We sell drives and motors online to small builders of battery trucks, lifts and mobile machines. They need a 24 V AC servo motor that bolts to stock gearboxes of the 130 mm frame. Most returns come from carriage damage, lost protection on the connections, and motors that start badly until someone sets them up. Ours must therefore run on any of our drives without setting by the customer. The connections must arrive clean, and their protection must not get lost during installation. The drive must be warned before the winding overheats. Feedback faults must be repairable without disturbing the bearings or winding.

Our drives take 5 V incremental signals, 2,500 lines with index, and three commutation signals. Our cables end in MIL-DTL-5015 plugs of shell size 24. The fixing screws are M8, tightened from behind with an 18 mm wide socket.

The maker turns, mills, grinds, presses, welds, winds and tests in house. Regular suppliers provide castings, forgings, extrusions, mouldings, sintered parts, rubber, electronics and coatings.

| Item | Target or limit |
|---|---|
| Volume | 6,000 a year |
| Works cost | €230 |
| Supply | 24 V, 73 A at rated load |
| Rated output | 1.5 kW; 6 N m at 2,500 rpm |
| Starting torque | 18 N m for 3 s |
| Shaft load | 600 N across at mid-key, 300 N along either way |
| Bearing life at that load | 10,000 h |
| Length behind mounting face | 285 mm at most |
| Height above shaft axis | 140 mm at most |
| Mass | 13.5 kg at most |
| Protection | IP65 |
| Surrounding air | up to 40 °C |
| Sideways pull on a plug | 100 N |
| Flange | 130 square, four 9 mm holes on 145, spigot 110 h7 x 6 |
| Shaft end | 22 h6 over the outer 54 mm, tip 67 from the mounting face, 8 x 7 key 45 long, M6 x 20 |

**Design reasoning**

**What 24 volts asks of the winding**

The hard part is current. At 6 N m I may draw 73 A, and three times the torque needs roughly three times that. Resistance in joints and leads matters as much as the magnetic circuit.

I choose permanent magnets on the rotor's surface, eight poles, inside twelve wound teeth. A stator bore of 70 mm and a stack of 100 mm give a gap shear of 6 / (2π × 0.035² × 0.1) = 7.8 kPa at rated torque and 23 kPa at the peak, modest for a motor without a fan. A 60 mm stack would save length and mass, but with the same winding the current would rise from about 70 A to 117 A. The length limit lets me keep 100 mm.

Each tooth carries eight turns of six 1.0 mm strands, 4.7 mm² in all. The four coils of a phase are in parallel, so each takes 70 / 4 = 17.5 A, or 3.7 A/mm². I estimate 5.2 V between lines per 1,000 rpm. That makes 13 V at 2,500 rpm, against the 24 / √2 = 17 V that the drive can give. Both the voltage and the 70 A remain to be tested.

Coils wound on single teeth have short end turns and suit a needle winder. Their ends are laser-welded into forks on stamped copper rings and star links, with polyester spacers between. Loose wire joints would need no tooling, but there are 24 ends to join in every motor.

Twelve slots and eight poles cog every 15 degrees. I split the rotor into two packs offset by 7.5 degrees, half that period, and use one lamination for both by turning it over. Each magnet pulls outward with only 0.0265 × 0.032 × 262² = 58 N at full speed. Over 22 × 49 mm that asks 0.05 MPa of a bond good for some 10 MPa, and a 0.3 mm aramid band guards against chips. It leaves a 0.7 mm gap to the stator.

**A body that sheds heat and leaves room for a socket**

The cost aim decides the housing. A die-cast tube 172 mm long with 1 degree of draft would be 3 mm wider per side at one end of its bore, all to be machined away, and would need a large tool. A finned 6063-T6 extrusion is sawn to length and bored in one chucking. The shields, rear cover and socket pedestal have shapes that do not extrude. At 6,000 a year, die-cast A380 suits them better than milling from solid.

The housing's corner reliefs have a 9.5 mm radius centred on each mounting screw, so the 18 mm socket passes with 0.5 mm all round. The floor of the relief and the fin gaps both leave 3 mm of wall over the 120 mm stator seat.

The stator is shrunk in with 0.18 mm of interference. The sheets' and bore's tolerances make that 0.09 to 0.235 mm, so the wall averages at most 0.235 / 120 × 70,000 = 137 MPa, against 170 MPa at yield. Its 3 mm spots and the dowel hole carry more, which must be worked out. Aluminium outgrows steel by 0.00137 mm a kelvin here, so the nominal fit holds to about 150 °C. The loosest, 0.09 mm, holds only to about 86 °C. I expect the housing to reach some 72 °C in 40 °C air, which must be tested. A dowel in a notch of the stack clocks it and backs up the fit.

**Holding the shaft**

The front bearing centre lies 56.5 mm behind the 600 N load and the rear one 172.5 mm further back. The front bearing therefore carries 600 × 229 / 172.5 = 797 N, the rear 197 N. An outward thrust of 300 N adds to the 125 N of the rear spring. For a 6205 the equivalent load is about 0.56 × 797 + 1.65 × 425 = 1,150 N. With a 14 kN rating that gives about 12,000 h at 2,500 rpm. A slimmer 6005, rated 11.2 kN, would give only about 6,000 h.

The front bearing locates the shaft. A screwed plate clamps its outer ring and a circlip holds the inner one. The rear 6204 floats against a wave washer, because the aluminium body grows more than the shaft. An O-ring keeps its outer ring from turning in the warm seat.

The shaft is C45. Under the front bearing, bending is 32 × 600 × 56.5 / (π × 25³) = 22 MPa. The circlip groove may make that 4 × 22 = 88 MPa, against a fatigue strength of about 250 MPa, so the standard faces set its diameters and strength does not.

**Feedback that the customer need not set**

An encoder with commutation tracks would do everything in one unit, but it is a special. I buy a plain 2,500-line optical encoder and add three Hall latches (not in the model yet) on a small board, reading an eight-pole ring. The ring sits on a flat of its hub, and the hub's set screw bears on a flat of the shaft in line with the core's keyway. Commutation is thus timed by machining. The cheap board and stock encoder also serve the cost aim.

Three 130 °C thermistor beads, one on a coil of each phase, report through the same board. The polyester slot liners are themselves good for only 130 °C, so 120 °C beads must replace the 130 °C ones.

**Getting the current in and keeping water out**

The power socket cannot sit straight on the housing. Its solder cups are 13 mm deep and would end 52.8 mm from the axis, where the copper forks reach 54.4 mm. A 34 mm pedestal lifts it clear and gives the leads room to spread. I choose an insert with seven 46 A contacts: two per phase at about 37 A each, and one for earth. Six leads drop straight through a bushed slot to three screwed posts, with no slack that could reach the rotor. The signal socket sits on the rear cover, and its two leads plug in.

The shields and cover seal on O-rings and the sockets on nitrile gaskets. Metal lands round the socket screws stop the gaskets at 0.8 mm, so the screws stay tight. A plug's cable may leave it some 60 mm above the power socket's top. A 100 N pull there acts about 120 mm above the housing and loads the two far screws with about 160 N each. The shaft has a lip seal with its open side outward. Each socket has a soft cap on a cord.

**Closing it up**

The wound and varnished stator drops into the hot housing from the rear. The rotor, with the front shield already on it, goes in from the front. Its 47 mm rear bearing must pass the ring terminals, which leave 49.4 mm. The phase lugs are then screwed down from the open rear end, before the rear shield closes it. Feedback and cover follow. Four screws give access to the encoder and Hall board later.

**Check against the brief**

- Rated output, current and voltage: to be tested; estimates are 70 A and 13 V.
- 18 N m for 3 s: to be tested. It takes an estimated 205 A, or 103 A in each 46 A contact, so contact heating is the weak spot.
- Shaft loads and bearing life: met by calculation, about 12,000 h against 10,000 h. An inward thrust above 125 N shifts the shaft by the front bearing's clearance.
- Length: met, 256 mm of 285. Height: met, 126.9 mm of 140, over the power socket's cap. Mass: met, 12 kg of 13.5.
- Flange, shaft end, plugs and screw access: met. 130 square, four 9 mm holes on 145, spigot 110 h7 × 6; 22 h6 over 54 mm, tip at 67, key 8 × 7 × 45, M6 × 20; shell 24; 19 mm of room for the 18 mm socket.
- IP65: to be tested; the single shaft lip is the likeliest leak.
- 40 °C air: to be tested, with the loosest stator fit in mind.
- Plug pull: met by calculation, though the pedestal screws have only 4.7 mm of thread in aluminium. That holds about π × 3 × 4.7 / 2 × 100 = 2,200 N, so with the 160 N their preload must stay below about 2,000 N.
- Tethered protection: provided. No setting by the customer: open until the Hall latches are in. Overheating warning: open until the 120 °C beads are in.
- Carriage damage: not shown; packing and a drop test are still to be worked out.
- Feedback repair: met without touching bearings or winding, but the encoder and magnet ring must come off to reach the Hall board too, and after either repair the encoder's index must be aligned with direct current in two phases.
- Cost at 6,000 a year: not costed. The extrusion, die castings, shared rotor sheet and stock encoder serve it.

One more open point is the rotor core. At the limits of tolerance its shrink fit falls to 0.004 mm, which surface roughness may use up. The tongue in the keyway then carries the torque, with slight play, so the sheets' bore needs a closer limit than +0.03 mm. There is no brake, so the shaft coasts without current. A lift could then drop its load and a truck roll down a slope, so the sales page and manual must warn that such machines need a spring-applied brake of their own. The buyer has yet to say whether to build one in.

design.py (build123d, millimetres) builds the pieces and their assembly, and ends with product, the parts list, where each made piece names the folder of its shop programs. Its other words: bodies: what moves as one, the first standing still; joins: how the copies of a body hold; joints: a tree, each at 0 in the pose drawn; flexible: thin and springy; cables: drawn only; order: each copy with the way it comes from, and how far; show: about six seconds of the product at work; stands: false if it is held, hung or bolted down; mounted: what a wall, door or bench holds; in_place: wound, tied or threaded where it sits; yearly: how many are made in a year; spec: the ratings, loads, sizes and flows of such a product; drives: what moves each axis; tolerances: datums, sizes and fits that matter, by piece. Part 1 of 2:

FILE: design.py
"""Flange servo motor, 130 frame: 24 V, 73 A, 1.5 kW, 6 N m at 2500 rpm; 12 slots, 8 poles.

The motor's own frame: Z along the shaft from the mounting face, Y up, X to the right as seen from the shaft end.
"""
import functools
import math

from build123d import *


# ---- Flange: 130 frame, bolt circle 145, spigot 110 h7 ----
FRAME = 130
HALF = FRAME / 2
FLANGE_T = 14
FLANGE_CLIP, FLANGE_R = 7.5, 6
BOLT_CIRCLE, BOLT_HOLE = 145, 9
SPIGOT_D, SPIGOT_H = 110, 6
RECESS_D, RECESS_DEPTH = (68, 90), 1
TIE_AT = (35.5, 57)  # shield screws, set round like a pinwheel
TIE_HOLE, TIE_CBORE, TIE_SINK = 6.6, 12, 7.5
TIE_THREAD, TIE_DRILL = 16, 20
DRAFT, CORE_DRAFT = 1, 3
STOCK = 0.7  # on the machined faces of die castings
LEAD_IN = 0.5

# ---- Housing ----
HOUSING_L = 172
Z_HOUSING_FRONT = -FLANGE_T
Z_HOUSING_REAR = Z_HOUSING_FRONT - HOUSING_L
LUG, RELIEF = 43.5, 40.2  # half width of a finned side; where the walls of a corner relief would meet
SPANNER_R = 9.5  # the relief's floor, round its mounting bolt: room for an 18 mm socket and an ISO 7089 washer
FIN_PITCH, FIN_GAP, FIN_FIRST = 4.75, 2.7, 7.1
FIN_ROOT_R = 63
CHANNELS, CHANNEL_W = (-31.4, -37.2), 4
FINE_W, FINE_PITCH = 1.8, 3.5
FINE_FIRST, FINE_RELIEF_FIRST, FINE_RELIEF_PITCH = 30.3, 52.5, 3.2
TIP_R = 0.4
EXTRUDED_BORE = 116
FRONT_REGISTER, STATOR_SEAT, REAR_REGISTER = 118, 120, 121
REGISTER_H, REGISTER_PLAY = 6, 0.06
CORD, GROOVE_W, GROOVE_DEPTH, GROOVE_LAND = 1.5, 2.1, 1.15, 1.8  # O-rings
LEAD_SLOT, Z_LEAD_SLOT = (33, 20), -164
BUSH_WALL, BUSH_R = 1, 59.2  # the bush ends just inside the bore
Z_EARTH, LUG_ANGLE = -142, 35
DOWEL, Z_STATOR_DOWEL = (4, 6), -120  # ISO 2338; the stator's lies under the rating plate

# ---- Bearings and shaft seal ----
FRONT_BEARING, Z_FRONT_BEARING = (25, 52, 15), -20  # 6205
REAR_BEARING, Z_REAR_BEARING = (20, 47, 14), -192  # 6204
SEAL = (24, 50, 7)  # DIN 3760 form A
Z_SEAL = SPIGOT_H - SEAL[2]
FRONT_HUB_D, FRONT_SHOULDER_D = 61, 45
Z_FRONT_HUB = Z_FRONT_BEARING + 0.2  # even the narrowest outer ring of ISO 492 stands proud, so that the plate clamps it
CLAMP_D, CLAMP_T, CLAMP_SCREW_R, CLAMP_BOSS_D = 71, 2.5, 29.5, 6.4  # the bearing plate
CLAMP_THREAD, CLAMP_DRILL = 9, 11
SHAFT_CLIP = (23.9, 1.2, 1.3)  # DIN 471 25
WAVE_GAP, FLOAT_PLAY = 3, 0.02
Z_CREEP_RING = Z_REAR_BEARING + REAR_BEARING[2] / 2  # an O-ring keeps the floating outer ring from turning in its warm seat
RIB_T, ROOT_R, FRONT_RIBS = 3, 0.8, range(20, 360, 45)

# ---- Rear shield and encoder cover ----
REAR_T = 9
Z_REAR = Z_HOUSING_REAR - REAR_T
COVER_REGISTER, DECK_H = 94, 6
Z_DECK = Z_REAR - DECK_H
WEB_T = 3.5
REAR_HUB_D, Z_REAR_HUB, REAR_SHOULDER_D, REAR_SHAFT_HOLE = 55, -175, 41, 26
GROMMET_AT, GROMMET_HOLE = (8, 36.5), 5
COVER_D, COVER_L, COVER_WALL = 101, 61, 3
Z_END = Z_REAR - COVER_L
FLUTE_STEP, FLUTE_R, FLUTE_DEPTH = 7.5, 2.2, 0.9
COVER_SCREW_R, COVER_WELL_D, Z_COVER_SCREW = 41, 8.4, -208
COVER_BOSS_R, SEAL_WASHER = 6.5, (4.1, 7, 1)

# ---- Sockets: MIL-DTL-5015 shell size 24 ----
Z_POWER, Z_SIGNAL = -157.5, -224
SOCKET_SQUARE, SOCKET_T, SOCKET_PITCH, SOCKET_HOLE, SOCKET_R = 44.5, 3.2, 34.9, 3.7, 4
SHELL_D, SHELL_BORE, SHELL_H = 38.1, 33.4, 20.6  # the 1 1/2-18 UNEF coupling thread is drawn plain
TAIL_D, TAIL_L, CUP_L = 32, 7, 13
POWER_PIN_R, SIGNAL_PIN_R = 9.5, (5.5, 11.5)
POWER_PIN, SIGNAL_PIN = (3.6, 6.6), (1.6, 2.6)  # contact sizes 8 and 16: pin, solder cup
GASKET_T, GASKET_SET, M3_CLEAR, WASHER_T, SPRING_WASHER = 1, 0.8, 3.4, 0.5, (3.1, 5.6, 1)
STOP_D = 5.5  # a land round each screw stands through the gasket, so that the screws tighten metal on metal
PEDESTAL_THREAD, PEDESTAL_DRILL = 5.6, 6.4  # blind, so that no water follows the screws in
PEDESTAL_W, PEDESTAL_H = 44, 34
BULGE_W, BULGE_OUT, BULGE_H = 34, 3.5, 24
PEDESTAL_BORE, PEDESTAL_BORE_R = 37.5, 15.5  # at the foot: across flats, corner radius
PEDESTAL_DOWELS, DOWEL_DEPTH, DOWEL_CLEAR = [(11.5, -21), (-11.5, -21)], 3, 4.2  # under the bulge
EARTH_POCKET = (13, 22.5, 20)  # width, reach, height
BOSS_W, BOSS_TOP, LEDGE_TOP = 44, 69.5, 63
BOSS_BORE, BOSS_FLOOR = (37.5, 14.5), 42  # across flats, corner radius; height of the flat inside the cover
Y_PEDESTAL = HALF + GASKET_SET
Y_POWER = Y_PEDESTAL + PEDESTAL_H + GASKET_SET
Y_SIGNAL = BOSS_TOP + GASKET_SET
CAP_D, CAP_T, CAP_DISH_D, CAP_TAB, CAP_EYE = 45, 2.5, 34, 28, 23
SKIRT_D, SKIRT_L = 41.4, 18.5
CAP_GRIP = 0.5
PLATE, Z_PLATE, LABEL_T = (44, 68), -90.5, 0.2
STICKER, Z_STICKER = (32, 21), -16

# ---- Shaft: the servo shaft end of the 130 frame, 22 h6 with an 8 x 7 key, 18 under the keyway, and M6 in a 60 degree centre ----
# Hubs for this frame are keyed 8 wide, one size over the general series' 6 x 6.
SHAFT_D, Z_SHAFT_END, Z_SHAFT_STEP = 22, 67, 13
KEY, KEYWAY_DEPTH, KEY_SETBACK = (8, 7, 45), 4, 0.5
END_THREAD, END_DRILL = 20, 24
KEY_ANGLE = 8
CORE_SEAT, COLLAR_D, COLLAR_L = 32, 35, 4
CORE_FIT, RING_FIT = 0.05, 0.09  # the seat is ground to r6; the core packs and the balance rings are shrunk on it
FRONT_NECK_D, REAR_NECK_D, TAIL_NECK_D = 30, 25, 19
CORE_KEYWAY = (5, 2.5)
SENSE_RING, SENSE_HUB, Z_SENSE = (20, 34, 3), (15, 26, 9), -210.5  # bore, diameter, length
HUB_PLAY, Z_HUB_SCREW = 0.08, Z_SENSE - (SENSE_RING[2] + SENSE_HUB[2]) / 2
SHAFT_FLAT, RING_FLAT, FLAT_L = 6.5, 9, 7  # from the axis, in line with the keyways: they time the sense ring to the magnets
TAPER_D, TAPER_L, Z_TAPER = 10, 12, -223  # 1:10
TAPER_END_D = TAPER_D - TAPER_L / 10
Z_TAIL = Z_TAPER - TAPER_L
TAIL_THREAD, TAIL_DRILL = 12, 15
PRESS = 0.02

# ---- Stator ----
SLOTS = 12
SHEET_T, SHEETS = 0.5, 200
STACK_L = SHEET_T * SHEETS
Z_STACK_FRONT = -38
Z_STACK_REAR = Z_STACK_FRONT - STACK_L
Z_STACK = Z_STACK_FRONT - STACK_L / 2
STATOR_BORE, SHRINK_FIT = 70, 0.18  # steel in aluminium loses 0.00137 a kelvin: tight up to 150 C, and to 125 C in the widest H7 bore
TOOTH_W, SLOT_TOP, SLOT_FLOOR, SLOT_MOUTH, SLOT_R = 9.6, 37, 52.5, 3.4, 0.75
NOTCH, NOTCH_ANGLES = (DOWEL[0] + 0.1, 1.5), (30, 150, 270, 90)
PEG_R, PEG_HOLE = 55.3, 2.5
END_T, END_WALL, END_WALL_H, END_D = 2.5, 1.8, 12.5, 114
LINER_T, BARRIER_T, WEDGE_T, WEDGE_W = 0.5, 0.25, 1, 9
LINER_L = STACK_L + 2 * END_T
# Six strands of 1.0 are needle-wound one after another, eight turns each; the needle is 2.2 wide, and the full coils leave it a lane of 2.8.
WIRE_D, ROW_PITCH, LAYER_PITCH = 2.5, 2.9, 2.2
BUS_T, BUS_ID, BUS_OD, SPACER_T, SPACER_LAP = 1.5, 74.4, 89, 0.5, 1
FORK_W, FORK_GAP, FORK_OUT = 6.5, 2.6, 2.2  # a fork takes the six stripped ends, two abreast
TERMINAL_R, TERMINAL_W, TERMINALS = 31, 14, (120, 90, 60)  # angles of U, V, W, under the lead slot
TERMINAL_POST = (8, 12)  # across flats, length
BEARING_WAY = REAR_BEARING[1] + 2.4  # the terminals leave this free: the rear bearing passes them as the rotor goes in
CARRIER_T, CARRIER_LIP, SPOKE_W, WINDOW_TOP = 1.5, 2.5, 4, 54.5
Z_CARRIER = Z_STACK_REAR - END_T - END_WALL_H
Z_BUS = [Z_CARRIER - CARRIER_T - BUS_T - k * (BUS_T + SPACER_T) for k in range(4)]  # rear faces: star, U, V, W
Z_TERMINAL = Z_BUS[-1] - 2 * SPACER_T
PHASE_LUG, PHASE_LUG_LEAN, LEAD_D = (5.3, 11, 1.2, 9, (10, 20)), 12, 5  # DIN 46234 5-16: hole, palm, thickness, sleeved barrel and its place
LUG_WASHER = (5.1, 9.2, 1.2)
THERMISTOR, THERMISTOR_COILS, Z_THERMISTOR = (2.5, 7), (240, 270, 300), Z_STACK_REAR + 12  # a bead on one coil of each phase

# ---- Rotor ----
POLES = 8
CORE_D, SKEW = 60, 7.5
MAGNET_T, MAGNET_EDGE, MAGNET_ARC, MAGNET_L = 4, 1.3, 42, 49  # 0.5 short of each end of its pack
INTERLOCK = (3, 0.3)  # half-sheared pegs: diameter, height
RIB = (1.3, 1)
BAND_T = 0.3
RING_D, RING_T, RING_HOLE, RING_HOLE_R = 66, 6, 5, 25
RING_BORE = CORE_SEAT + CORE_FIT - RING_FIT

# ---- Feedback ----
SEAT_D, SEAT_T = 66, 2.5
POST_R, POST_D, POST_HOLE = 29, 7.6, 3.4
ENCODER_POSTS, BOARD_POSTS = (0, 180), (55, 125, 270)
Z_BOARD, BOARD_T, BOARD_W, BOARD_BORE = -206, 1.6, 46, 21.5
HALL_R = 14
PLUGS, PLUG_L = {6: (3.6, 21), 2: (-8, 21)}, 9.6  # ways: place on the board
Z_PLUG = Z_BOARD - BOARD_T - 2.5
Z_ENCODER = Z_TAPER + 2
ENCODER_D, ENCODER_L, ENCODER_HUB_D, SPRING_PLATE_T = 48, 27, 16, 0.4
ENCODER_PLUG, ENCODER_PLUG_AT = (4.2, 12.5, 7), (26.5, 10)  # thick, wide, long; over the axis, behind the spring plate


# ---- Places that follow from the sizes ----
def polar(r, angle):
    return r * math.cos(math.radians(angle)), r * math.sin(math.radians(angle))


def turned(point, angle):
    """A point (x, y, ...) turned about the axis."""
    c, s = polar(1, angle)
    return (point[0] * c - point[1] * s, point[0] * s + point[1] * c, *point[2:])


def slope(angle):
    return math.tan(math.radians(angle))


QUARTERS = (0, 90, 180, 270)
TEETH = [k * 360 / SLOTS for k in range(SLOTS)]
HALF_SLOT = 180 / SLOTS
TIES = [turned(TIE_AT, a) for a in QUARTERS]
BOLTS = [polar(BOLT_CIRCLE / 2, a + 45) for a in QUARTERS]
COVER_SCREWS = [polar(COVER_SCREW_R, a + 45) for a in QUARTERS]
SOCKET_HOLES = [turned((SOCKET_PITCH / 2, SOCKET_PITCH / 2), a) for a in QUARTERS]
POSTS = [polar(POST_R, a) for a in ENCODER_POSTS + BOARD_POSTS]
PEGS = [polar(PEG_R, a) for a in (90, 210, 330)]
RING_HOLES = [polar(RING_HOLE_R, k * 45) for k in range(8)]
INTERLOCKS = RING_HOLES[1::2]
CLAMP_SCREWS = [polar(CLAMP_SCREW_R, a) for a in FRONT_RIBS[::2]]
TERMINAL_SPOTS = [polar(TERMINAL_R, a) for a in TERMINALS]
LUG_HEADINGS = [90 + k * PHASE_LUG_LEAN for k in (-1, 0, 1)]
POWER_PINS = [(0, 0) if a is None else polar(POWER_PIN_R, a) for a in (210, 150, None, 90, 330, 30, 270)]  # U, U, V, V, W, W, earth
SIGNAL_PINS = [(0, 0), *(polar(SIGNAL_PIN_R[0], a + 45) for a in QUARTERS), *(polar(SIGNAL_PIN_R[1], k * 36) for k in range(10))]

# A coil on the top tooth: x of its two layers, y of the first layer's five rows, and of the three that nest between them
LAYERS = [TOOTH_W / 2 + LINER_T + 0.1 + WIRE_D / 2 + k * LAYER_PITCH for k in range(2)]
ROWS = [SLOT_FLOOR - LINER_T - 0.07 - WIRE_D / 2 - k * ROW_PITCH for k in range(5)]
NESTS = [row - ROW_PITCH / 2 for row in ROWS[:3]]
JOG_R, JOG_ANGLE = 4, 30  # the start is led outward behind the stack, clear of the last turn
JOG_OUT, JOG_L = JOG_R - polar(JOG_R, JOG_ANGLE)[0], polar(JOG_R, JOG_ANGLE)[1]  # of each of its two bends
COIL_START, COIL_FINISH = (LAYERS[0], ROWS[0] + 2 * JOG_OUT), (-LAYERS[1], NESTS[0])
THERMISTOR_AT = (LAYERS[1] + math.sqrt((WIRE_D + THERMISTOR[0]) ** 2 - ROW_PITCH ** 2) / 2, ROWS[1])  # in the slot, between two turns
START_ANGLE, FINISH_ANGLE = (math.degrees(math.atan2(*end)) for end in (COIL_START, COIL_FINISH))
TERMINAL_ANGLE = 2 * HALF_SLOT + START_ANGLE  # from a tab of a phase ring to its terminal


# ---- Sketch helpers ----
def section(points):
    """A half section (radius, z), to revolve about Z."""
    with BuildSketch(Plane.XZ) as sketch:
        Polygon(*points, align=None)
    return sketch.sketch


def vertices_at(sketch, spots):
    return [v for v in sketch.vertices() if any(math.dist((v.X, v.Y), spot[:2]) < 1e-4 for spot in spots)]


def outline(points):
    """A flat shape through corners (x, y) or (x, y, radius)."""
    with BuildSketch() as sketch:
        Polygon(*[p[:2] for p in points], align=None)
        for radius in sorted({p[2] for p in points if len(p) > 2}):
            fillet(vertices_at(sketch, [p for p in points if p[2:] == (radius,)]), radius)
    face = sketch.sketch.face()
    return face if face.normal_at().Z > 0 else -face


def rounded_ring(points, radius, corners):
    """A half section with the corners of the given numbers rounded."""
    return Plane.XZ * outline([(*p, radius) if k in corners else p for k, p in enumerate(points)])


def square(width, radius):
    return [(*turned((width / 2, width / 2), a), radius) for a in QUARTERS]


def pins(spots, d, z0, z1, draft=0):
    """Round pins, bosses or holes from z0 to z1: d at z0, growing by the draft toward z1."""
    r0, r1 = d / 2, d / 2 + abs(z1 - z0) * slope(draft)
    pin = Solid.revolve(section([(0, z0), (r0, z0), (r1, z1), (0, z1)]).face(), 360, Axis.Z)
    return [Pos(*spot) * pin for spot in spots]


def level(z):
    return Plane.XY.offset(z)


def on_top(y, z):
    """The plane at height y over the axis, at z along it; its own y points to the rear."""
    return Plane(origin=(0, y, z), x_dir=(1, 0, 0), z_dir=(0, 1, 0))


def register(d, z, way):
    """Outline of a spigot that starts at z and runs the given way, with its O-ring groove and lead-in."""
    r, floor = (d - REGISTER_PLAY) / 2, d / 2 - GROOVE_DEPTH
    steps = [(r, 0), (r, GROOVE_LAND), (floor, GROOVE_LAND), (floor, GROOVE_LAND + GROOVE_W), (r, GROOVE_LAND + GROOVE_W), (r, REGISTER_H - LEAD_IN), (r - LEAD_IN, REGISTER_H)]
    return [(radius, z + way * along) for radius, along in steps]


# ---- Housing: extruded section, bored from the rear ----
SIDE_CORNERS = [(RELIEF, RELIEF, SPANNER_R), (LUG, HALF, 1), (-LUG, HALF, 1)]
BODY_OUTLINE = [turned(p, a) for a in QUARTERS for p in SIDE_CORNERS]
HOUSING_BORE = [
    (REAR_REGISTER / 2 + LEAD_IN, Z_HOUSING_REAR), (REAR_REGISTER / 2, Z_HOUSING_REAR + 1.5),
    (REAR_REGISTER / 2, Z_HOUSING_REAR + 8), (STATOR_SEAT / 2, Z_HOUSING_REAR + 10),
    (STATOR_SEAT / 2, Z_STACK_FRONT), (FRONT_REGISTER / 2, Z_STACK_FRONT),
    (FRONT_REGISTER / 2, Z_HOUSING_FRONT - 1.5), (FRONT_REGISTER / 2 + LEAD_IN, Z_HOUSING_FRONT)]
DOWEL_HOLE, DOWEL_DRILL, DOWEL_DRILL_DEPTH = DOWEL[0] - PRESS, 3.8, DOWEL_DEPTH + 0.6


@functools.cache
def housing_section():
    fins = [side * (FIN_FIRST + k * FIN_PITCH) for side in (1, -1) for k in range(5)]
    wall = [(LUG - (LUG - RELIEF) * (HALF - y) / (HALF - RELIEF), y) for y in (FINE_RELIEF_FIRST + k * FINE_RELIEF_PITCH for k in range(4))]
    with BuildSketch() as sketch:
        add(outline(BODY_OUTLINE))
        for side in QUARTERS:
            gaps = [(x, FIN_GAP) for x in fins if side or abs(x) > fins[3]] + [(x, CHANNEL_W) for x in CHANNELS]
            with Locations(Rot(0, 0, side)):
                for x, width in gaps:
                    root = math.sqrt((FIN_ROOT_R + width / 2) ** 2 - x ** 2)
                    with Locations((x, root + 10)):
                        SlotCenterToCenter(20, width, rotation=90, mode=Mode.SUBTRACT)
                with Locations(*[(FINE_FIRST + k * FINE_PITCH, HALF) for k in range(3)], *wall, *[(-x, y) for x, y in wall]):
                    Circle(FINE_W / 2, mode=Mode.SUBTRACT)
        edges = sketch.face().outer_wire().order_edges()
        tips = [tuple(b.position_at(0)) for a, b in zip([edges[-1], *edges], edges) if a.tangent_at(1).dot(b.tangent_at(0)) < 0.9]
        fillet(vertices_at(sketch, tips), TIP_R)
        Circle(EXTRUDED_BORE / 2, mode=Mode.SUBTRACT)
    return sketch.sketch


def make_housing():
    with BuildPart() as part:
        extrude(level(Z_HOUSING_REAR) * housing_section(), HOUSING_L, dir=(0, 0, 1))
        revolve(section([(0, Z_HOUSING_REAR), *HOUSING_BORE, (0, Z_HOUSING_FRONT)]), Axis.Z, mode=Mode.SUBTRACT)
        for z, way in ((Z_HOUSING_FRONT, -1), (Z_HOUSING_REAR, 1)):
            add(pins(TIES, 6, z, z + way * TIE_THREAD) + pins(TIES, 5, z, z + way * TIE_DRILL), mode=Mode.SUBTRACT)
        with BuildSketch(on_top(HALF, 0)):
            with Locations((0, -Z_EARTH)):
                Circle(4 / 2)
            with Locations((0, -Z_STATOR_DOWEL)):
                Circle(DOWEL_HOLE / 2)
            with Locations((0, -Z_LEAD_SLOT)):
                SlotOverall(*LEAD_SLOT)
        extrude(amount=-12, mode=Mode.SUBTRACT)
        for spots, d, depth in ((SOCKET_HOLES, 3, PEDESTAL_THREAD), (SOCKET_HOLES, 2.5, PEDESTAL_DRILL), (PEDESTAL_DOWELS, DOWEL_HOLE, DOWEL_DEPTH), (PEDESTAL_DOWELS, DOWEL_DRILL, DOWEL_DRILL_DEPTH)):
            add([on_top(HALF, Z_POWER) * hole for hole in pins(spots, d, 0, -depth)], mode=Mode.SUBTRACT)
    return part.part


# ---- Front shield: die casting, turned on both sides ----
FLANGE_OUTLINE = [turned(p, a) for a in QUARTERS for p in ((HALF, HALF - FLANGE_CLIP, FLANGE_R), (HALF - FLANGE_CLIP, HALF, FLANGE_R))]
Z_FRONT_REGISTER = Z_HOUSING_FRONT - REGISTER_H
Z_FRONT_SHOULDER = Z_FRONT_BEARING + FRONT_BEARING[2]
FRONT_RIM_R, Z_FRONT_WEB = 56, 0.5  # inside of the register ring; back of the web
FLANGE_POCKETS = [  # cored from the back, behind the fins; at their floors
    [(9, 61.9, 0.9), (9, 59.9, 0.9), (18, 58), (27, 55, 1.2), (27, 61.9, 1.2)],
    [(-9, 61.9, 0.9), (-42.5, 61.9, 2), (-42.5, 44.5, 1.2), (-29, 54), (-18, 58), (-9, 59.9, 0.9)]]
CORNER_POCKETS, Z_POCKET = [(40.6, 48.2, 5), (46, 60.2, 3), (58.3, 58.3, 3), (-48.5, 60.4, 3)], -4  # x, y, diameter
FLANGE_FACE = [(SPIGOT_D / 2, 0), (SPIGOT_D / 2, SPIGOT_H - LEAD_IN), (SPIGOT_D / 2 - LEAD_IN, SPIGOT_H)]
SEAL_BORE = [(SEAL[1] / 2 + 0.3, SPIGOT_H), (SEAL[1] / 2, SPIGOT_H - 0.8), (SEAL[1] / 2, Z_SEAL), (FRONT_SHOULDER_D / 2, Z_SEAL)]
FRONT_SEAT = [(FRONT_BEARING[1] / 2 + LEAD_IN, Z_FRONT_HUB), (FRONT_BEARING[1] / 2, Z_FRONT_HUB + LEAD_IN),
              (FRONT_BEARING[1] / 2, Z_FRONT_SHOULDER), (FRONT_SHOULDER_D / 2, Z_FRONT_SHOULDER)]


def ribs(r0, r1, z_root, z_tip, angles):
    """Drafted radial ribs that stand on z_root."""
    lean = abs(z_tip - z_root) * slope(CORE_DRAFT)
    with BuildSketch(Plane.YZ.offset(r0)) as sketch:
        Polygon((-RIB_T / 2, z_tip), (RIB_T / 2, z_tip), (RIB_T / 2 + lean, z_root), (-RIB_T / 2 - lean, z_root), align=None)
    rib = Solid.extrude(sketch.sketch.face(), (r1 - r0, 0, 0))
    return [Rot(0, 0, a) * rib for a in angles]


def front_shield_casting():
    back, hub_end = Z_HOUSING_FRONT - STOCK, Z_FRONT_REGISTER - STOCK
    lean = lambda z0, z1, angle=2: abs(z1 - z0) * slope(angle)
    seat, seal, neck = FRONT_BEARING[1] / 2 - 0.4, SEAL[1] / 2 - 0.4, FRONT_SHOULDER_D / 2 - STOCK
    with BuildPart() as part:
        extrude(level(back) * outline(FLANGE_OUTLINE), FLANGE_T + 2 * STOCK, taper=DRAFT)
        add(pins([(0, 0)], SPIGOT_D + 0.8, SPIGOT_H + STOCK, 0, CORE_DRAFT))
        add(pins([(0, 0)], FRONT_REGISTER + 0.8, hub_end, back, CORE_DRAFT))
        hollow = [(FRONT_HUB_D / 2, hub_end), (FRONT_HUB_D / 2 + lean(hub_end, Z_FRONT_WEB), Z_FRONT_WEB), (SPIGOT_D / 2 - 4, Z_FRONT_WEB),
                  (FRONT_RIM_R - lean(hub_end, Z_POCKET), Z_POCKET), (FRONT_RIM_R, hub_end)]
        revolve(rounded_ring(hollow, 2, (1, 2, 3)), Axis.Z, mode=Mode.SUBTRACT)
        add(ribs(FRONT_HUB_D / 2 - 1, FRONT_RIM_R + 1, Z_FRONT_WEB + 0.1, -11, FRONT_RIBS))
        fillet(part.edges(Select.NEW), ROOT_R)
        add(pins(CLAMP_SCREWS, CLAMP_BOSS_D, hub_end, Z_FRONT_WEB + 1, 1.2))
        for a in QUARTERS:
            for pocket in FLANGE_POCKETS:
                extrude(level(Z_POCKET) * Rot(0, 0, a) * -outline(pocket), Z_POCKET - back, taper=-CORE_DRAFT, mode=Mode.SUBTRACT)
            add([pins([turned((x, y), a)], d, Z_POCKET, back, CORE_DRAFT)[0] for x, y, d in CORNER_POCKETS], mode=Mode.SUBTRACT)
        bore = [(0, hub_end), (seat, hub_end), (seat - lean(hub_end, Z_FRONT_SHOULDER), Z_FRONT_SHOULDER - STOCK), (neck, Z_FRONT_SHOULDER - STOCK),
                (neck - 0.2, Z_SEAL + STOCK), (seal - 0.4, Z_SEAL + STOCK), (seal, SPIGOT_H + STOCK), (0, SPIGOT_H + STOCK)]
        revolve(rounded_ring(bore, 1, (2, 5)), Axis.Z, mode=Mode.SUBTRACT)
        add(pins(BOLTS, BOLT_HOLE - 1.3, Z_POCKET, STOCK, CORE_DRAFT) + pins(BOLTS, BOLT_HOLE - 1.3, Z_POCKET, back, 2.5), mode=Mode.SUBTRACT)
        add(pins(TIES, TIE_CBORE - 0.8, STOCK, STOCK - TIE_SINK, -CORE_DRAFT) + pins(TIES, TIE_HOLE - 0.6, STOCK - TIE_SINK, back, -CORE_DRAFT), mode=Mode.SUBTRACT)
    return part.part


def make_front_shield():
    with BuildPart() as part:
        add(front_shield_casting())
        revolve(section([(FRAME, 0), *FLANGE_FACE, *SEAL_BORE, *FRONT_SEAT[::-1], (CLAMP_D / 2, Z_FRONT_HUB), (FRONT_RIM_R - 2, Z_FRONT_REGISTER),
                         *register(FRONT_REGISTER, Z_HOUSING_FRONT, -1)[::-1], (FRAME, Z_HOUSING_FRONT)]), Axis.Z, mode=Mode.INTERSECT)
        add(pins(CLAMP_SCREWS, 3, Z_FRONT_HUB, Z_FRONT_HUB + CLAMP_THREAD) + pins(CLAMP_SCREWS, 2.5, Z_FRONT_HUB, Z_FRONT_HUB + CLAMP_DRILL), mode=Mode.SUBTRACT)
        with BuildSketch(level(SPIGOT_H)):
            Circle(RECESS_D[1] / 2)
            Circle(RECESS_D[0] / 2, mode=Mode.SUBTRACT)
        extrude(amount=-RECESS_DEPTH, mode=Mode.SUBTRACT)
        with Locations(*BOLTS):
            CounterSinkHole(BOLT_HOLE / 2, BOLT_HOLE / 2 + LEAD_IN, FLANGE_T, 90)
        with Locations(*TIES):
            CounterBoreHole(TIE_HOLE / 2, TIE_CBORE / 2, TIE_SINK, FLANGE_T)
    return part.part


def make_bearing_plate():
    """Clamps the locating bearing's outer ring against its shoulder, so that it neither floats nor creeps."""
    with BuildPart() as part:
        with BuildSketch():
            Circle(CLAMP_D / 2)
            Circle(FRONT_SHOULDER_D / 2, mode=Mode.SUBTRACT)
            with Locations(*CLAMP_SCREWS):
                Circle(M3_CLEAR / 2, mode=Mode.SUBTRACT)
        extrude(amount=CLAMP_T)
    return part.part


# ---- Rear shield: die casting with the floating bearing's seat and a deck for the encoder ----
Z_REAR_REGISTER = Z_HOUSING_REAR + REGISTER_H
Z_REAR_SHOULDER = Z_REAR_BEARING - WAVE_GAP
Z_REAR_WEB = Z_DECK + WEB_T
REAR_RIM_R, REAR_RIBS = 56.5, (22, 90, 158, 202, 248, 292, 338)
REAR_SEAT_R = (REAR_BEARING[1] + FLOAT_PLAY) / 2
REAR_SEAT = [(REAR_SEAT_R + LEAD_IN, Z_REAR_HUB), (REAR_SEAT_R, Z_REAR_HUB - LEAD_IN), (REAR_SEAT_R, Z_REAR_SHOULDER)]
CREEP_GROOVE = (REAR_BEARING[1] + 2 * GROOVE_DEPTH, Z_CREEP_RING - GROOVE_W / 2, Z_CREEP_RING + GROOVE_W / 2)
POST_THREAD, POST_DRILL = 8, 10


def rear_shield_casting():
    front, hub_end, rim_end, deck = Z_HOUSING_REAR + STOCK, Z_REAR_HUB + STOCK, Z_REAR_REGISTER + STOCK, Z_DECK - STOCK
    lean = lambda z0, z1, angle=2: abs(z1 - z0) * slope(angle)
    seat, step, dish = REAR_BEARING[1] / 2 - 0.4, Z_REAR + WEB_T, COVER_REGISTER / 2 - WEB_T
    with BuildPart() as part:
        extrude(level(front) * -outline(BODY_OUTLINE), REAR_T + STOCK, taper=DRAFT)
        add(pins([(0, 0)], COVER_REGISTER + 0.8, deck, Z_REAR, CORE_DRAFT))
        add(pins([(0, 0)], REAR_REGISTER + 0.8, rim_end, front, CORE_DRAFT))
        add(pins([(0, 0)], REAR_HUB_D, hub_end, rim_end, 2))
        hollow = [(REAR_HUB_D / 2, hub_end), (REAR_HUB_D / 2 + lean(hub_end, Z_REAR_WEB), Z_REAR_WEB), (dish - 1, Z_REAR_WEB), (dish, step),
                  (REAR_RIM_R - lean(rim_end, step), step), (REAR_RIM_R + lean(hub_end, rim_end), hub_end)]
        revolve(rounded_ring(hollow, 1.5, (1, 2, 3, 4)), Axis.Z, mode=Mode.SUBTRACT)
        add(ribs(REAR_HUB_D / 2 - 1, dish + 1, Z_REAR_WEB - 0.5, step - 0.5, REAR_RIBS))
        fillet(part.edges(Select.NEW), ROOT_R)
        add(pins(COVER_SCREWS, 8.4, step + 0.5, Z_REAR_WEB - 1, CORE_DRAFT) + pins(POSTS, 6.4, Z_DECK + POST_DRILL + 2.5, Z_REAR_WEB - 1, CORE_DRAFT))
        bore = [(0, hub_end), (seat, hub_end), (seat - lean(hub_end, Z_REAR_SHOULDER), Z_REAR_SHOULDER + STOCK), (REAR_SHOULDER_D / 2 - 1, Z_REAR_SHOULDER + STOCK),
                (REAR_SHOULDER_D / 2 - 1.5, Z_REAR_WEB), (REAR_SHAFT_HOLE / 2 + 0.3, Z_REAR_WEB), (REAR_SHAFT_HOLE / 2, deck), (0, deck)]
        revolve(rounded_ring(bore, 1, (2, 4)), Axis.Z, mode=Mode.SUBTRACT)
        add(pins(TIES, TIE_HOLE - 0.6, Z_REAR, front, -CORE_DRAFT), mode=Mode.SUBTRACT)
    return part.part


def make_rear_shield():
    with BuildPart() as part:
        add(rear_shield_casting())
        revolve(section([(FRAME, Z_HOUSING_REAR), *register(REAR_REGISTER, Z_HOUSING_REAR, 1), (REAR_RIM_R - 2, Z_REAR_REGISTER), (REAR_HUB_D / 2 + 2, Z_REAR_HUB),
                         *REAR_SEAT, (0, Z_REAR_SHOULDER), (0, Z_DECK), *register(COVER_REGISTER, Z_REAR, -1)[::-1], (FRAME, Z_REAR)]), Axis.Z, mode=Mode.INTERSECT)
        add(pins([(0, 0)], *CREEP_GROOVE), mode=Mode.SUBTRACT)
        add(pins(TIES, TIE_HOLE, Z_REAR, Z_HOUSING_REAR) + pins(COVER_SCREWS, 4, Z_DECK, Z_HOUSING_REAR) + pins([GROMMET_AT], GROMMET_HOLE, Z_DECK, Z_REAR_WEB), mode=Mode.SUBTRACT)
        add(pins(POSTS, 3, Z_DECK, Z_DECK + POST_THREAD) + pins(POSTS, 2.5, Z_DECK, Z_DECK + POST_DRILL), mode=Mode.SUBTRACT)
    return part.part


# ---- Encoder cover: fluted die-cast cup with the signal socket's boss ----
COVER_MOUTH = [(COVER_REGISTER / 2 + LEAD_IN, Z_REAR), (COVER_REGISTER / 2, Z_REAR - 1.2), (COVER_REGISTER / 2, Z_DECK)]
BOSS_THREAD, BOSS_DRILL = 7, 9.5
BOSS_DEPTH = 30.5
FLUTES = [a for k in range(48) if abs((a := (k + 0.5) * FLUTE_STEP) - 90) > 30]


def cast_stops(z, way):
    """The lands of a gasket's seat at z, with their stock."""
    return pins(SOCKET_HOLES, STOP_D + 0.8, z + way * (GASKET_SET + STOCK), z, CORE_DRAFT)


def cover_radius(z):
    return COVER_D / 2 + (z - Z_REAR) * slope(DRAFT)


def cover_outside():
    mouth = Z_REAR + STOCK
    with BuildPart() as part:
        revolve(rounded_ring([(0, mouth), (cover_radius(mouth), mouth), (cover_radius(Z_END), Z_END), (0, Z_END)], 1.5, (2,)), Axis.Z)
        start = Plane(origin=(cover_radius(mouth + 1) + FLUTE_R - FLUTE_DEPTH, 0, mouth + 1), z_dir=(-slope(DRAFT), 0, -1))
        flute = Solid.make_cone(FLUTE_R, FLUTE_R + 0.3, COVER_L + 3, start)
        add([Rot(0, 0, a) * flute for a in FLUTES], mode=Mode.SUBTRACT)
        extrude(on_top(BOSS_TOP + STOCK, Z_SIGNAL) * -outline(square(BOSS_W, SOCKET_R)), BOSS_DEPTH, taper=-DRAFT)
        fillet(part.edges(Select.NEW), ROOT_R)
        add([on_top(BOSS_TOP, Z_SIGNAL) * land for land in cast_stops(0, 1)])
        ledge = [(side * (BOSS_W / 2 - 0.5 + (LEDGE_TOP - y) * slope(DRAFT)), y, *r) for side, y, *r in ((1, BOSS_FLOOR), (1, LEDGE_TOP, 2), (-1, LEDGE_TOP, 2), (-1, BOSS_FLOOR))]
        extrude(level(mouth) * outline(ledge), mouth - Z_SIGNAL - BOSS_W / 2 + 2 * SOCKET_R, dir=(0, 0, -1))
    return part.part


def ledge_pocket():
    """Cores the ledge that runs from the boss to the rear shield."""
    reach, roof = BOSS_W / 2 - COVER_WALL - 0.5, LEDGE_TOP - COVER_WALL
    with BuildSketch(level(Z_REAR + STOCK)) as sketch:
        with Locations((0, roof)):
            Rectangle(2 * reach, roof - BOSS_FLOOR, align=(Align.CENTER, Align.MAX))
        Circle(COVER_D / 2, mode=Mode.SUBTRACT)
        fillet(sketch.vertices(), 1.5)
    return extrude(sketch.sketch, -(Z_REAR + STOCK - Z_SIGNAL - BOSS_W / 2), taper=CORE_DRAFT, mode=Mode.PRIVATE)


def cover_room():
    """What the core forms: the inside, less the four screw columns and the flat on which the boss's slide shuts off."""
    mouth, step, floor, r = Z_REAR + STOCK, Z_DECK + STOCK, Z_END + COVER_WALL, COVER_REGISTER / 2 - 0.6
    with BuildSketch(level(step)) as inside:
        Circle(r)
        with PolarLocations(COVER_SCREW_R + 5, 4, 45):
            SlotCenterToCenter(10, 2 * COVER_BOSS_R, mode=Mode.SUBTRACT)
        with Locations((0, BOSS_FLOOR)):
            Rectangle(COVER_D, COVER_D, align=(Align.CENTER, Align.MIN), mode=Mode.SUBTRACT)
        fillet([v for v in inside.vertices() if abs(math.hypot(v.X, v.Y) - r) < 1e-4 and abs(v.Y) > 1], 3)
    with BuildPart() as part:
        extrude(-inside.sketch.face(), step - floor, taper=1.4)
        fillet(part.faces().sort_by(Axis.Z)[0].edges(), 1.2)
        add(pins([(0, 0)], 2 * r + 0.1, step, mouth, 1.4))
    return part.part


def cover_casting():
    with BuildPart() as part:
        add(cover_outside())
        add([cover_room(), ledge_pocket()], mode=Mode.SUBTRACT)
        add(pins(COVER_SCREWS, COVER_WELL_D, Z_COVER_SCREW, Z_END, 1), mode=Mode.SUBTRACT)
        extrude(on_top(BOSS_TOP + STOCK, Z_SIGNAL) * -outline(square(*BOSS_BORE)), BOSS_DEPTH, taper=1.8, mode=Mode.SUBTRACT)
    return part.part


def make_encoder_cover():
    with BuildPart() as part:
        add(cover_casting())
        revolve(section([(0, Z_REAR + 1), (COVER_D, Z_REAR + 1), (COVER_D, Z_REAR), *COVER_MOUTH, (0, Z_DECK)]), Axis.Z, mode=Mode.SUBTRACT)
        split(bisect_by=on_top(BOSS_TOP, 0), keep=Keep.BOTTOM)
        add([on_top(BOSS_TOP, Z_SIGNAL) * land for land in pins(SOCKET_HOLES, STOP_D, 0, GASKET_SET)])
        add(pins(COVER_SCREWS, 4.5, Z_DECK, Z_COVER_SCREW), mode=Mode.SUBTRACT)
        add([on_top(Y_SIGNAL, Z_SIGNAL) * hole for hole in pins(SOCKET_HOLES, 3, 0, -BOSS_THREAD) + pins(SOCKET_HOLES, 2.5, 0, -BOSS_DRILL)], mode=Mode.SUBTRACT)
    return part.part


# ---- Pedestal of the power socket; its bulge makes room for the earth screw. Z up, the bulge toward -Y ----
def box_outline(width, y0, y1, radius):
    return outline([(-width / 2, y0, radius), (width / 2, y0, radius), (width / 2, y1, radius), (-width / 2, y1, radius)])


def pedestal_casting():
    width, reach, height = EARTH_POCKET
    front = -PEDESTAL_W / 2 - BULGE_OUT
    with BuildPart() as part:
        extrude(level(-STOCK) * box_outline(BULGE_W, front, 0, 2), PEDESTAL_H, taper=DRAFT)
        split(bisect_by=Plane(origin=(0, front, BULGE_H - 1), z_dir=(0, -1, 1)), keep=Keep.BOTTOM)
        extrude(level(-STOCK) * outline(square(PEDESTAL_W, SOCKET_R)), PEDESTAL_H + 2 * STOCK, taper=DRAFT)
        fillet([e for e in part.edges(Select.NEW) if e.center().Z > 0], ROOT_R)
        loft([level(z) * outline(square(PEDESTAL_BORE - 2 * lean, PEDESTAL_BORE_R - lean)) for z, lean in ((-STOCK, 0), (PEDESTAL_H + STOCK, 1))], ruled=True, mode=Mode.SUBTRACT)
        extrude(level(-STOCK) * box_outline(width, -reach, 0, 4), height, taper=2.5, mode=Mode.SUBTRACT)
        add(cast_stops(0, -1) + cast_stops(PEDESTAL_H, 1))
    return part.part


def make_pedestal():
    with BuildPart() as part:
        add(pedestal_casting())
        split(bisect_by=level(0), keep=Keep.TOP)
        split(bisect_by=level(PEDESTAL_H), keep=Keep.BOTTOM)
        add(pins(SOCKET_HOLES, STOP_D, -GASKET_SET, PEDESTAL_H + GASKET_SET))
        add(pins(SOCKET_HOLES, M3_CLEAR, -GASKET_SET, PEDESTAL_H + GASKET_SET) + pins(PEDESTAL_DOWELS, DOWEL_CLEAR, 0, DOWEL_DEPTH), mode=Mode.SUBTRACT)
    return part.part


# ---- Gaskets, caps and labels ----
GASKET_BORE, GASKET_HOLE = 36, STOP_D + 0.2
FOOT = SOCKET_SQUARE / 2
PEDESTAL_GASKET = [(FOOT, FOOT, SOCKET_R), (-FOOT, FOOT, SOCKET_R), (-FOOT, -FOOT, SOCKET_R), (-BULGE_W / 2, -FOOT), (-BULGE_W / 2 + 1.5, -FOOT - BULGE_OUT, 1.5),
                   (BULGE_W / 2 - 1.5, -FOOT - BULGE_OUT, 1.5), (BULGE_W / 2, -FOOT), (FOOT, -FOOT, SOCKET_R)]


def make_socket_gasket():
    with BuildPart() as part:
        with BuildSketch():
            RectangleRounded(SOCKET_SQUARE, SOCKET_SQUARE, SOCKET_R)
            Circle(GASKET_BORE / 2, mode=Mode.SUBTRACT)
            with Locations(*SOCKET_HOLES):
                Circle(GASKET_HOLE / 2, mode=Mode.SUBTRACT)
        extrude(amount=GASKET_T)
    return part.part


def make_pedestal_gasket():
    width, reach, _ = EARTH_POCKET
    with BuildPart() as part:
        with BuildSketch():
            add(outline(PEDESTAL_GASKET))
            Circle(PEDESTAL_BORE / 2, mode=Mode.SUBTRACT)
            with Locations((0, -reach / 2)):
                RectangleRounded(width, reach, 4, mode=Mode.SUBTRACT)
            with Locations(*SOCKET_HOLES):
                Circle(GASKET_HOLE / 2, mode=Mode.SUBTRACT)
            with Locations(*PEDESTAL_DOWELS):
                Circle(DOWEL_CLEAR / 2, mode=Mode.SUBTRACT)
        extrude(amount=GASKET_T)
    return part.part


def make_lead_bush():
    """Lines the slot for the power leads. Z up from the housing's top; its lower edge follows the bore."""
    with BuildPart() as part:
        with BuildSketch():
            SlotOverall(*(size - 0.1 for size in LEAD_SLOT))
        extrude(amount=-10, taper=DRAFT / 2)
        with BuildSketch(level(-10)):
            SlotOverall(*(size - 2 * BUSH_WALL for size in LEAD_SLOT))
        extrude(amount=10, taper=DRAFT / 2, mode=Mode.SUBTRACT)
        with Locations((0, 0, -HALF)):
            Cylinder(BUSH_R, 2 * LEAD_SLOT[1], rotation=(90, 0, 0), mode=Mode.SUBTRACT)
    return part.part


def make_cap():
    """Its skirt grips the shell and covers the thread; the brim has a pull tab on one side and an eye for its tether on the other."""
    grip, rim, lean = (SHELL_D - CAP_GRIP) / 2, SKIRT_D / 2, SKIRT_L * slope(0.6)
    with BuildPart() as part:
        with BuildSketch():
            Circle(CAP_D / 2)
            add(outline([(-CAP_TAB - 1.5, 0, 3), (-CAP_D / 2 + 4, -11), (-CAP_D / 2 + 4, 11)]))
            with Locations((CAP_EYE - 1, 0)):
                SlotCenterToCenter(2, 6)
        extrude(amount=CAP_T)
        revolve(section([(0, CAP_T), (CAP_DISH_D / 2 + 0.5, CAP_T), (CAP_DISH_D / 2, CAP_T - 0.5), (0, CAP_T - 0.5)]), Axis.Z, mode=Mode.SUBTRACT)
        revolve(section([(rim, 0), (rim - lean, -SKIRT_L), (grip + lean + 0.4, -SKIRT_L), (grip + lean, 1 - SKIRT_L), (grip, 0)]), Axis.Z)
        add(pins([(CAP_EYE, 0)], 2, 0, CAP_T), mode=Mode.SUBTRACT)
    return part.part


def make_rating_plate():
    with BuildPart() as part:
        with BuildSketch():
            RectangleRounded(*PLATE, 2)
        extrude(amount=LABEL_T)
    return part.part


def make_seal_sticker():
    with BuildPart() as part:
        with BuildSketch():
            Ellipse(STICKER[0] / 2, STICKER[1] / 2)
        extrude(amount=LABEL_T)
    return part.part


# ---- Shaft and rotor ----
Z_COLLAR = Z_STACK_FRONT + RING_T
Z_CORE_END = Z_STACK_REAR - RING_T - 1
Z_FLAT = Z_SENSE - SENSE_HUB[2] - LEAD_IN
Z_KEY = Z_SHAFT_END - KEY_SETBACK - KEY[2] / 2
# Diameter and front end of each step, from the output end to the taper
SHAFT_STEPS = [(SHAFT_D, Z_SHAFT_END), (SEAL[0], Z_SHAFT_STEP), (FRONT_BEARING[0] + 0.01, Z_SEAL), (FRONT_NECK_D, Z_FRONT_BEARING), (COLLAR_D, Z_COLLAR + COLLAR_L),
               (CORE_SEAT + CORE_FIT, Z_COLLAR), (REAR_NECK_D, Z_CORE_END), (REAR_BEARING[0] + 0.01, Z_REAR_BEARING + REAR_BEARING[2]), (TAIL_NECK_D, Z_REAR_BEARING - 1),
               (SENSE_HUB[0] - HUB_PLAY, Z_SENSE), (TAPER_D, Z_FLAT)]


def shaft_profile():
    """(radius, z) from the output end to the tail, with a lead-in on every outer corner."""
    points = [(SHAFT_D / 2 - 1, Z_SHAFT_END), (SHAFT_D / 2, Z_SHAFT_END - 1)]
    for (d0, _), (d1, z) in zip(SHAFT_STEPS, SHAFT_STEPS[1:]):
        edge = min(LEAD_IN, abs(d1 - d0) / 8)
        step = [(d0 / 2, z), (d1 / 2 - edge, z), (d1 / 2, z - LEAD_IN)] if d1 > d0 else [(d0 / 2, z + LEAD_IN), (d0 / 2 - edge, z), (d1 / 2, z)]
        points += step if abs(d1 - d0) > 2 * LEAD_IN + 0.1 else step[::2]
    return points + [(TAPER_D / 2, Z_TAPER), (TAPER_END_D / 2, Z_TAIL)]


def centre_hole(size, core, thread, depth, z, way):
    """A tapped end hole with a 60 degree centre."""
    mouth = size / 2 + 0.6
    steps = [(0, 0), (mouth, 0), (size / 2, 0.6 / slope(30)), (size / 2, thread), (core / 2, thread), (core / 2, depth), (0, depth + core / 2 / slope(59))]
    return section([(r, z + way * along) for r, along in steps])


def make_shaft():
    groove_d, _, groove_w = SHAFT_CLIP
    with BuildPart() as part:
        revolve(section([(0, Z_SHAFT_END), *shaft_profile(), (0, Z_TAIL)]), Axis.Z)
        revolve(section([(groove_d / 2, Z_FRONT_SHOULDER), (COLLAR_D, Z_FRONT_SHOULDER), (COLLAR_D, Z_FRONT_SHOULDER + groove_w), (groove_d / 2, Z_FRONT_SHOULDER + groove_w)]), Axis.Z, mode=Mode.SUBTRACT)
        revolve(centre_hole(6, 5, END_THREAD, END_DRILL, Z_SHAFT_END, -1), Axis.Z, mode=Mode.SUBTRACT)
        revolve(centre_hole(4, 3.3, TAIL_THREAD, TAIL_DRILL, Z_TAIL, 1), Axis.Z, mode=Mode.SUBTRACT)
        with BuildSketch(on_top(SHAFT_D / 2 - KEYWAY_DEPTH, Z_KEY + KEY[0] / 2)):
            SlotOverall(KEY[2] + KEY[0], KEY[0], rotation=90)
        extrude(amount=KEY[1], mode=Mode.SUBTRACT)
        with BuildSketch(on_top(CORE_SEAT / 2 - CORE_KEYWAY[1], Z_STACK - 4)):
            SlotCenterToCenter(STACK_L + 8, CORE_KEYWAY[0], rotation=90)
        extrude(amount=CORE_KEYWAY[0], mode=Mode.SUBTRACT)
        with BuildSketch(on_top(SHAFT_FLAT, Z_FLAT + FLAT_L / 2)):
            Rectangle(SENSE_HUB[0], FLAT_L)
        extrude(amount=SHAFT_FLAT, mode=Mode.SUBTRACT)
    return part.part


def make_rotor_lamination():
    """The tongue stands half the skew off a pole's middle, so the rear pack is the front one turned over.
    Each sheet's pegs are pressed into the pits of the next; those of a pack's last sheet lie in the balance ring's holes."""
    peg_d, peg_h = INTERLOCK
    with BuildPart() as part:
        with BuildSketch():
            Circle(CORE_D / 2)
            with PolarLocations(CORE_D / 2, POLES, 180 / POLES + SKEW / 2):
                RectangleRounded(2 * RIB[1], RIB[0], 0.3)
            Circle(CORE_SEAT / 2, mode=Mode.SUBTRACT)
            with Locations((0, CORE_SEAT / 2)):
                RectangleRounded(CORE_KEYWAY[0] - 0.06, 2 * (CORE_KEYWAY[1] - 0.3), 0.5)
        extrude(amount=SHEET_T)
        add(pins(INTERLOCKS, peg_d + PRESS, SHEET_T, SHEET_T + peg_h))
        add(pins(INTERLOCKS, peg_d, 0, peg_h), mode=Mode.SUBTRACT)
    return part.part


def make_magnet():
    r, half = CORE_D / 2, MAGNET_ARC / 2
    with BuildPart() as part:
        with BuildSketch():
            with BuildLine():
                ThreePointArc(polar(r, -half), (r, 0), polar(r, half))
                Line(polar(r, half), polar(r + MAGNET_EDGE, half))
                ThreePointArc(polar(r + MAGNET_EDGE, half), (r + MAGNET_T, 0), polar(r + MAGNET_EDGE, -half))
                Line(polar(r + MAGNET_EDGE, -half), polar(r, -half))
            make_face()
        extrude(amount=MAGNET_L, dir=(0, 0, 1))
    return part.part


def tube(bore, d, length):
    with BuildPart() as part:
        with BuildSketch():
            Circle(d / 2)
            Circle(bore / 2, mode=Mode.SUBTRACT)
        extrude(amount=length)
    return part.part


def make_magnet_band():
    return tube(CORE_D + 2 * MAGNET_T, CORE_D + 2 * (MAGNET_T + BAND_T), STACK_L)


def make_balance_ring():
    with BuildPart() as part:
        add(tube(RING_BORE, RING_D, RING_T))
        chamfer(part.edges().filter_by(GeomType.CIRCLE), LEAD_IN)
        add(pins(RING_HOLES, RING_HOLE, 0, RING_T), mode=Mode.SUBTRACT)
    return part.part


# ---- Stator ----
def slot_side(y):
    """Half the width of a slot that points along Y."""
    return y * slope(HALF_SLOT) - TOOTH_W / 2 / math.cos(math.radians(HALF_SLOT))


SLOT_CORNER = turned((-TOOTH_W / 2, SLOT_FLOOR), -HALF_SLOT)
SLOT_APEX = SLOT_FLOOR / math.cos(math.radians(HALF_SLOT))
SLOT_HALF = [(SLOT_MOUTH / 2, STATOR_BORE / 2 - 1), (SLOT_MOUTH / 2, SLOT_TOP), (slot_side(SLOT_TOP), SLOT_TOP, 0.4), (*SLOT_CORNER, SLOT_R)]
SLOT = [*SLOT_HALF, (0, SLOT_APEX, SLOT_R), *[(-p[0], *p[1:]) for p in SLOT_HALF[::-1]]]

SLOT_ANGLES = [a + HALF_SLOT for a in TEETH]
STATOR_D = STATOR_SEAT + SHRINK_FIT


def make_stator_lamination():
    """Three notches take the stack's welds. The fourth, on top, runs on the housing's dowel as the stack drops in, and clocks it."""
    with BuildPart() as part:
        with BuildSketch():
            Circle(STATOR_D / 2)
            Circle(STATOR_BORE / 2, mode=Mode.SUBTRACT)
            with Locations(*[Rot(0, 0, a) for a in SLOT_ANGLES]):
                add(outline(SLOT), mode=Mode.SUBTRACT)
            with Locations(*[Rot(0, 0, a) * Pos(STATOR_SEAT / 2, 0) for a in NOTCH_ANGLES]):
                RectangleRounded(2 * NOTCH[1], NOTCH[0], 0.5, mode=Mode.SUBTRACT)
            with Locations(*PEGS):
                Circle(PEG_HOLE / 2, mode=Mode.SUBTRACT)
        extrude(amount=SHEET_T)
    return part.part


END_BORE = STATOR_BORE + 0.6


def end_saddles(radius, y0, y1):
    """Half rounds over the ends of the teeth, on which the wire turns."""
    with BuildSketch(Plane.XZ.offset(-y1)) as sketch:
        with BuildLine():
            ThreePointArc((-radius, END_T), (0, END_T + radius), (radius, END_T))
            Polyline((radius, END_T), (radius, 0), (-radius, 0), (-radius, END_T))
        make_face()
    saddle = Solid.extrude(sketch.sketch.face(), (0, y0 - y1, 0))
    return [Rot(0, 0, a) * saddle for a in TEETH]


def make_end_insulator():
    inner, outer, top, lean = END_BORE / 2, END_D / 2, END_T + END_WALL_H, END_WALL_H * slope(DRAFT)
    with BuildPart() as part:
        with BuildSketch():
            Circle(outer)
            Circle(inner, mode=Mode.SUBTRACT)
            with Locations(*[Rot(0, 0, a) for a in SLOT_ANGLES]):
                add(outline(SLOT), mode=Mode.SUBTRACT)
        extrude(amount=END_T)
        revolve(section([(outer, END_T), (outer - lean, top), (outer - END_WALL, top), (outer - END_WALL - lean, END_T)]), Axis.Z)
        horn = outline([(-5, SLOT_TOP - 1.6), (5, SLOT_TOP - 1.6), (5, SLOT_TOP - 0.1), (-5, SLOT_TOP - 0.1)])
        for a in TEETH:
            extrude(level(END_T) * Rot(0, 0, a) * horn, 9, taper=DRAFT)
        add(end_saddles(TOOTH_W / 2 - 0.1, SLOT_TOP - 0.5, SLOT_FLOOR))
        add(end_saddles(TOOTH_W / 2 - END_WALL, SLOT_TOP + 1, SLOT_FLOOR - END_WALL), mode=Mode.SUBTRACT)
        add(pins(PEGS, PEG_HOLE - 0.3, 0, -2.5, -2))
    return part.part


LINER_TOP = SLOT_TOP + WEDGE_T + 0.1


def liner_line(inset):
    """Corners of the slot's wall from one lip of the liner to the other, moved inward by inset."""
    corner = turned((-TOOTH_W / 2 - inset, SLOT_FLOOR - inset), -HALF_SLOT)
    lip = turned((-TOOTH_W / 2 - inset, LINER_TOP), -HALF_SLOT)
    apex = (0, (SLOT_FLOOR - inset) / math.cos(math.radians(HALF_SLOT)), SLOT_R - inset)
    return [lip, (*corner, SLOT_R - inset), apex, (-corner[0], corner[1], SLOT_R - inset), (-lip[0], lip[1])]


def liner_section():
    return outline(liner_line(0) + liner_line(LINER_T)[::-1])


def make_slot_liner():
    with BuildPart() as part:
        extrude(liner_section(), LINER_L)
    return part.part


BARRIER_W = SLOT_APEX - LINER_T - 0.1 - SLOT_TOP - WEDGE_T


def strip(width, thickness):
    with BuildPart() as part:
        Box(width, LINER_L, thickness, align=(Align.CENTER, Align.CENTER, Align.MIN))
    return part.part


def make_slot_wedge():
    return strip(WEDGE_W, WEDGE_T)


def make_phase_barrier():
    return strip(BARRIER_W, BARRIER_T)


def coil_passes():
    """Eight turns: (x, y) of each pass through a slot, and the z at which it ends; the first runs forward from the bus rings."""
    front, rear = Z_STACK_FRONT + END_T, Z_STACK_REAR - END_T
    passes = []
    for row in ROWS:
        passes += [((LAYERS[0], row), front), ((-LAYERS[0], row), rear)]
    passes[-1] = (passes[-1][0], rear - 2.6)  # climbs over the first layer
    for row in NESTS[::-1]:
        passes += [((LAYERS[1], row), front), ((-LAYERS[1], row), rear - 0.6)]
    passes[-1] = (passes[-1][0], Z_BUS[0] - 0.6)
    return passes


Z_COIL_START = Z_BUS[-1]  # each start is trimmed at its own ring
Z_JOG = Z_STACK_REAR - END_T


def make_coil():
    passes, z = coil_passes(), Z_JOG
    jog = [(LAYERS[0], ROWS[0] + k * JOG_OUT, Z_JOG - k * JOG_L) for k in (2, 1, 0)]
    with BuildPart() as part:
        with BuildLine() as path:
            Line((*COIL_START, Z_COIL_START), jog[0])
            bend = TangentArc(jog[:2], tangent=(0, 0, 1))
            TangentArc(jog[1:], tangent=bend % 1)
            for (spot, end), (after, _) in zip(passes, passes[1:] + [(None, None)]):
                Line((*spot, z), (*spot, end))
                if after:
                    crown = end + math.copysign(math.dist(spot, after) / 2, end - z)
                    ThreePointArc((*spot, end), ((spot[0] + after[0]) / 2, (spot[1] + after[1]) / 2, crown), (*after, end))
                z = end
        with BuildSketch(Plane(origin=(*COIL_START, Z_COIL_START))):
            Circle(WIRE_D / 2)
        sweep(path=path.wire())
    return part.part


BUS_R, BUS_W = (BUS_ID + BUS_OD) / 4, (BUS_OD - BUS_ID) / 2
TERMINAL_SECTOR = [(0, 0), (HALF, HALF), (-HALF, HALF)]


def bus_bar(band, fork_r, angles):
    """A band with a fork for each coil end. The forks stand free over the carrier's windows, away from all plastic."""
    side, gap, root, tip = FORK_W / 2, FORK_GAP / 2, fork_r - FORK_GAP / 2, fork_r + FORK_OUT
    tine = [(BUS_R, side), (tip, side, 0.75), (tip, gap, 0.75), (root, gap, 1.2)]
    with BuildPart() as part:
        with BuildSketch():
            add(band)
            with Locations(*[Rot(0, 0, a) for a in angles]):
                add(outline(tine + [(p[0], -p[1], *p[2:]) for p in tine[::-1]]))
        extrude(amount=BUS_T)
    return part.part


def make_star_link():
    """The star point of three neighbouring coils, one of each phase."""
    reach = 2 * HALF_SLOT + 5
    with BuildSketch() as band:
        SlotArc(Edge.make_three_point_arc(polar(BUS_R, 90 - reach), (0, BUS_R), polar(BUS_R, 90 + reach)), BUS_W)
    return bus_bar(band.sketch, math.hypot(*COIL_FINISH), [90 + k * 2 * HALF_SLOT for k in (-1, 0, 1)])


def hexagon(across):
    """With a flat toward +X."""
    return outline([polar(across / math.sqrt(3), 30 + 60 * k) for k in range(6)])


def make_phase_ring():
    """Its terminal points inward, clear of the other phases' forks, and takes a post."""
    with BuildSketch() as band:
        Circle(BUS_OD / 2)
        Circle(BUS_ID / 2, mode=Mode.SUBTRACT)
        with PolarLocations(TERMINAL_R, 1, TERMINAL_ANGLE):
            Circle(TERMINAL_W / 2)
            Rectangle(BUS_R - TERMINAL_R, TERMINAL_W, align=(Align.MIN, Align.CENTER))
            add(hexagon(TERMINAL_POST[0] + 0.1), mode=Mode.SUBTRACT)
        Circle(BEARING_WAY / 2, mode=Mode.SUBTRACT)
        fillet(band.vertices().sort_by_distance((0, 0, 0))[:2], BUS_T)
    return bus_bar(band.sketch, math.hypot(*COIL_START), QUARTERS)


def ring_film(reach):
    """Laps over the rings' outer edges, and over their inner ones at the terminals, where it reaches out to the given radius."""
    with BuildSketch() as flap:
        Circle(reach)
        Circle(BUS_ID / 2 - SPACER_LAP - 0.4, mode=Mode.SUBTRACT)
        with Locations((0, 0.8)):
            add(outline(TERMINAL_SECTOR), mode=Mode.INTERSECT)
    with BuildPart() as part:
        with BuildSketch():
            Circle(BUS_OD / 2 + SPACER_LAP)
            Circle(BUS_ID / 2 - 0.1, mode=Mode.SUBTRACT)
            add(flap.sketch)
        extrude(amount=SPACER_T)
    return part.part


def make_ring_spacer():
    return ring_film(BUS_R)


def make_ring_cover():
    """Lies between the last ring, with its welds, and the lugs and leads."""
    return ring_film(WINDOW_TOP)
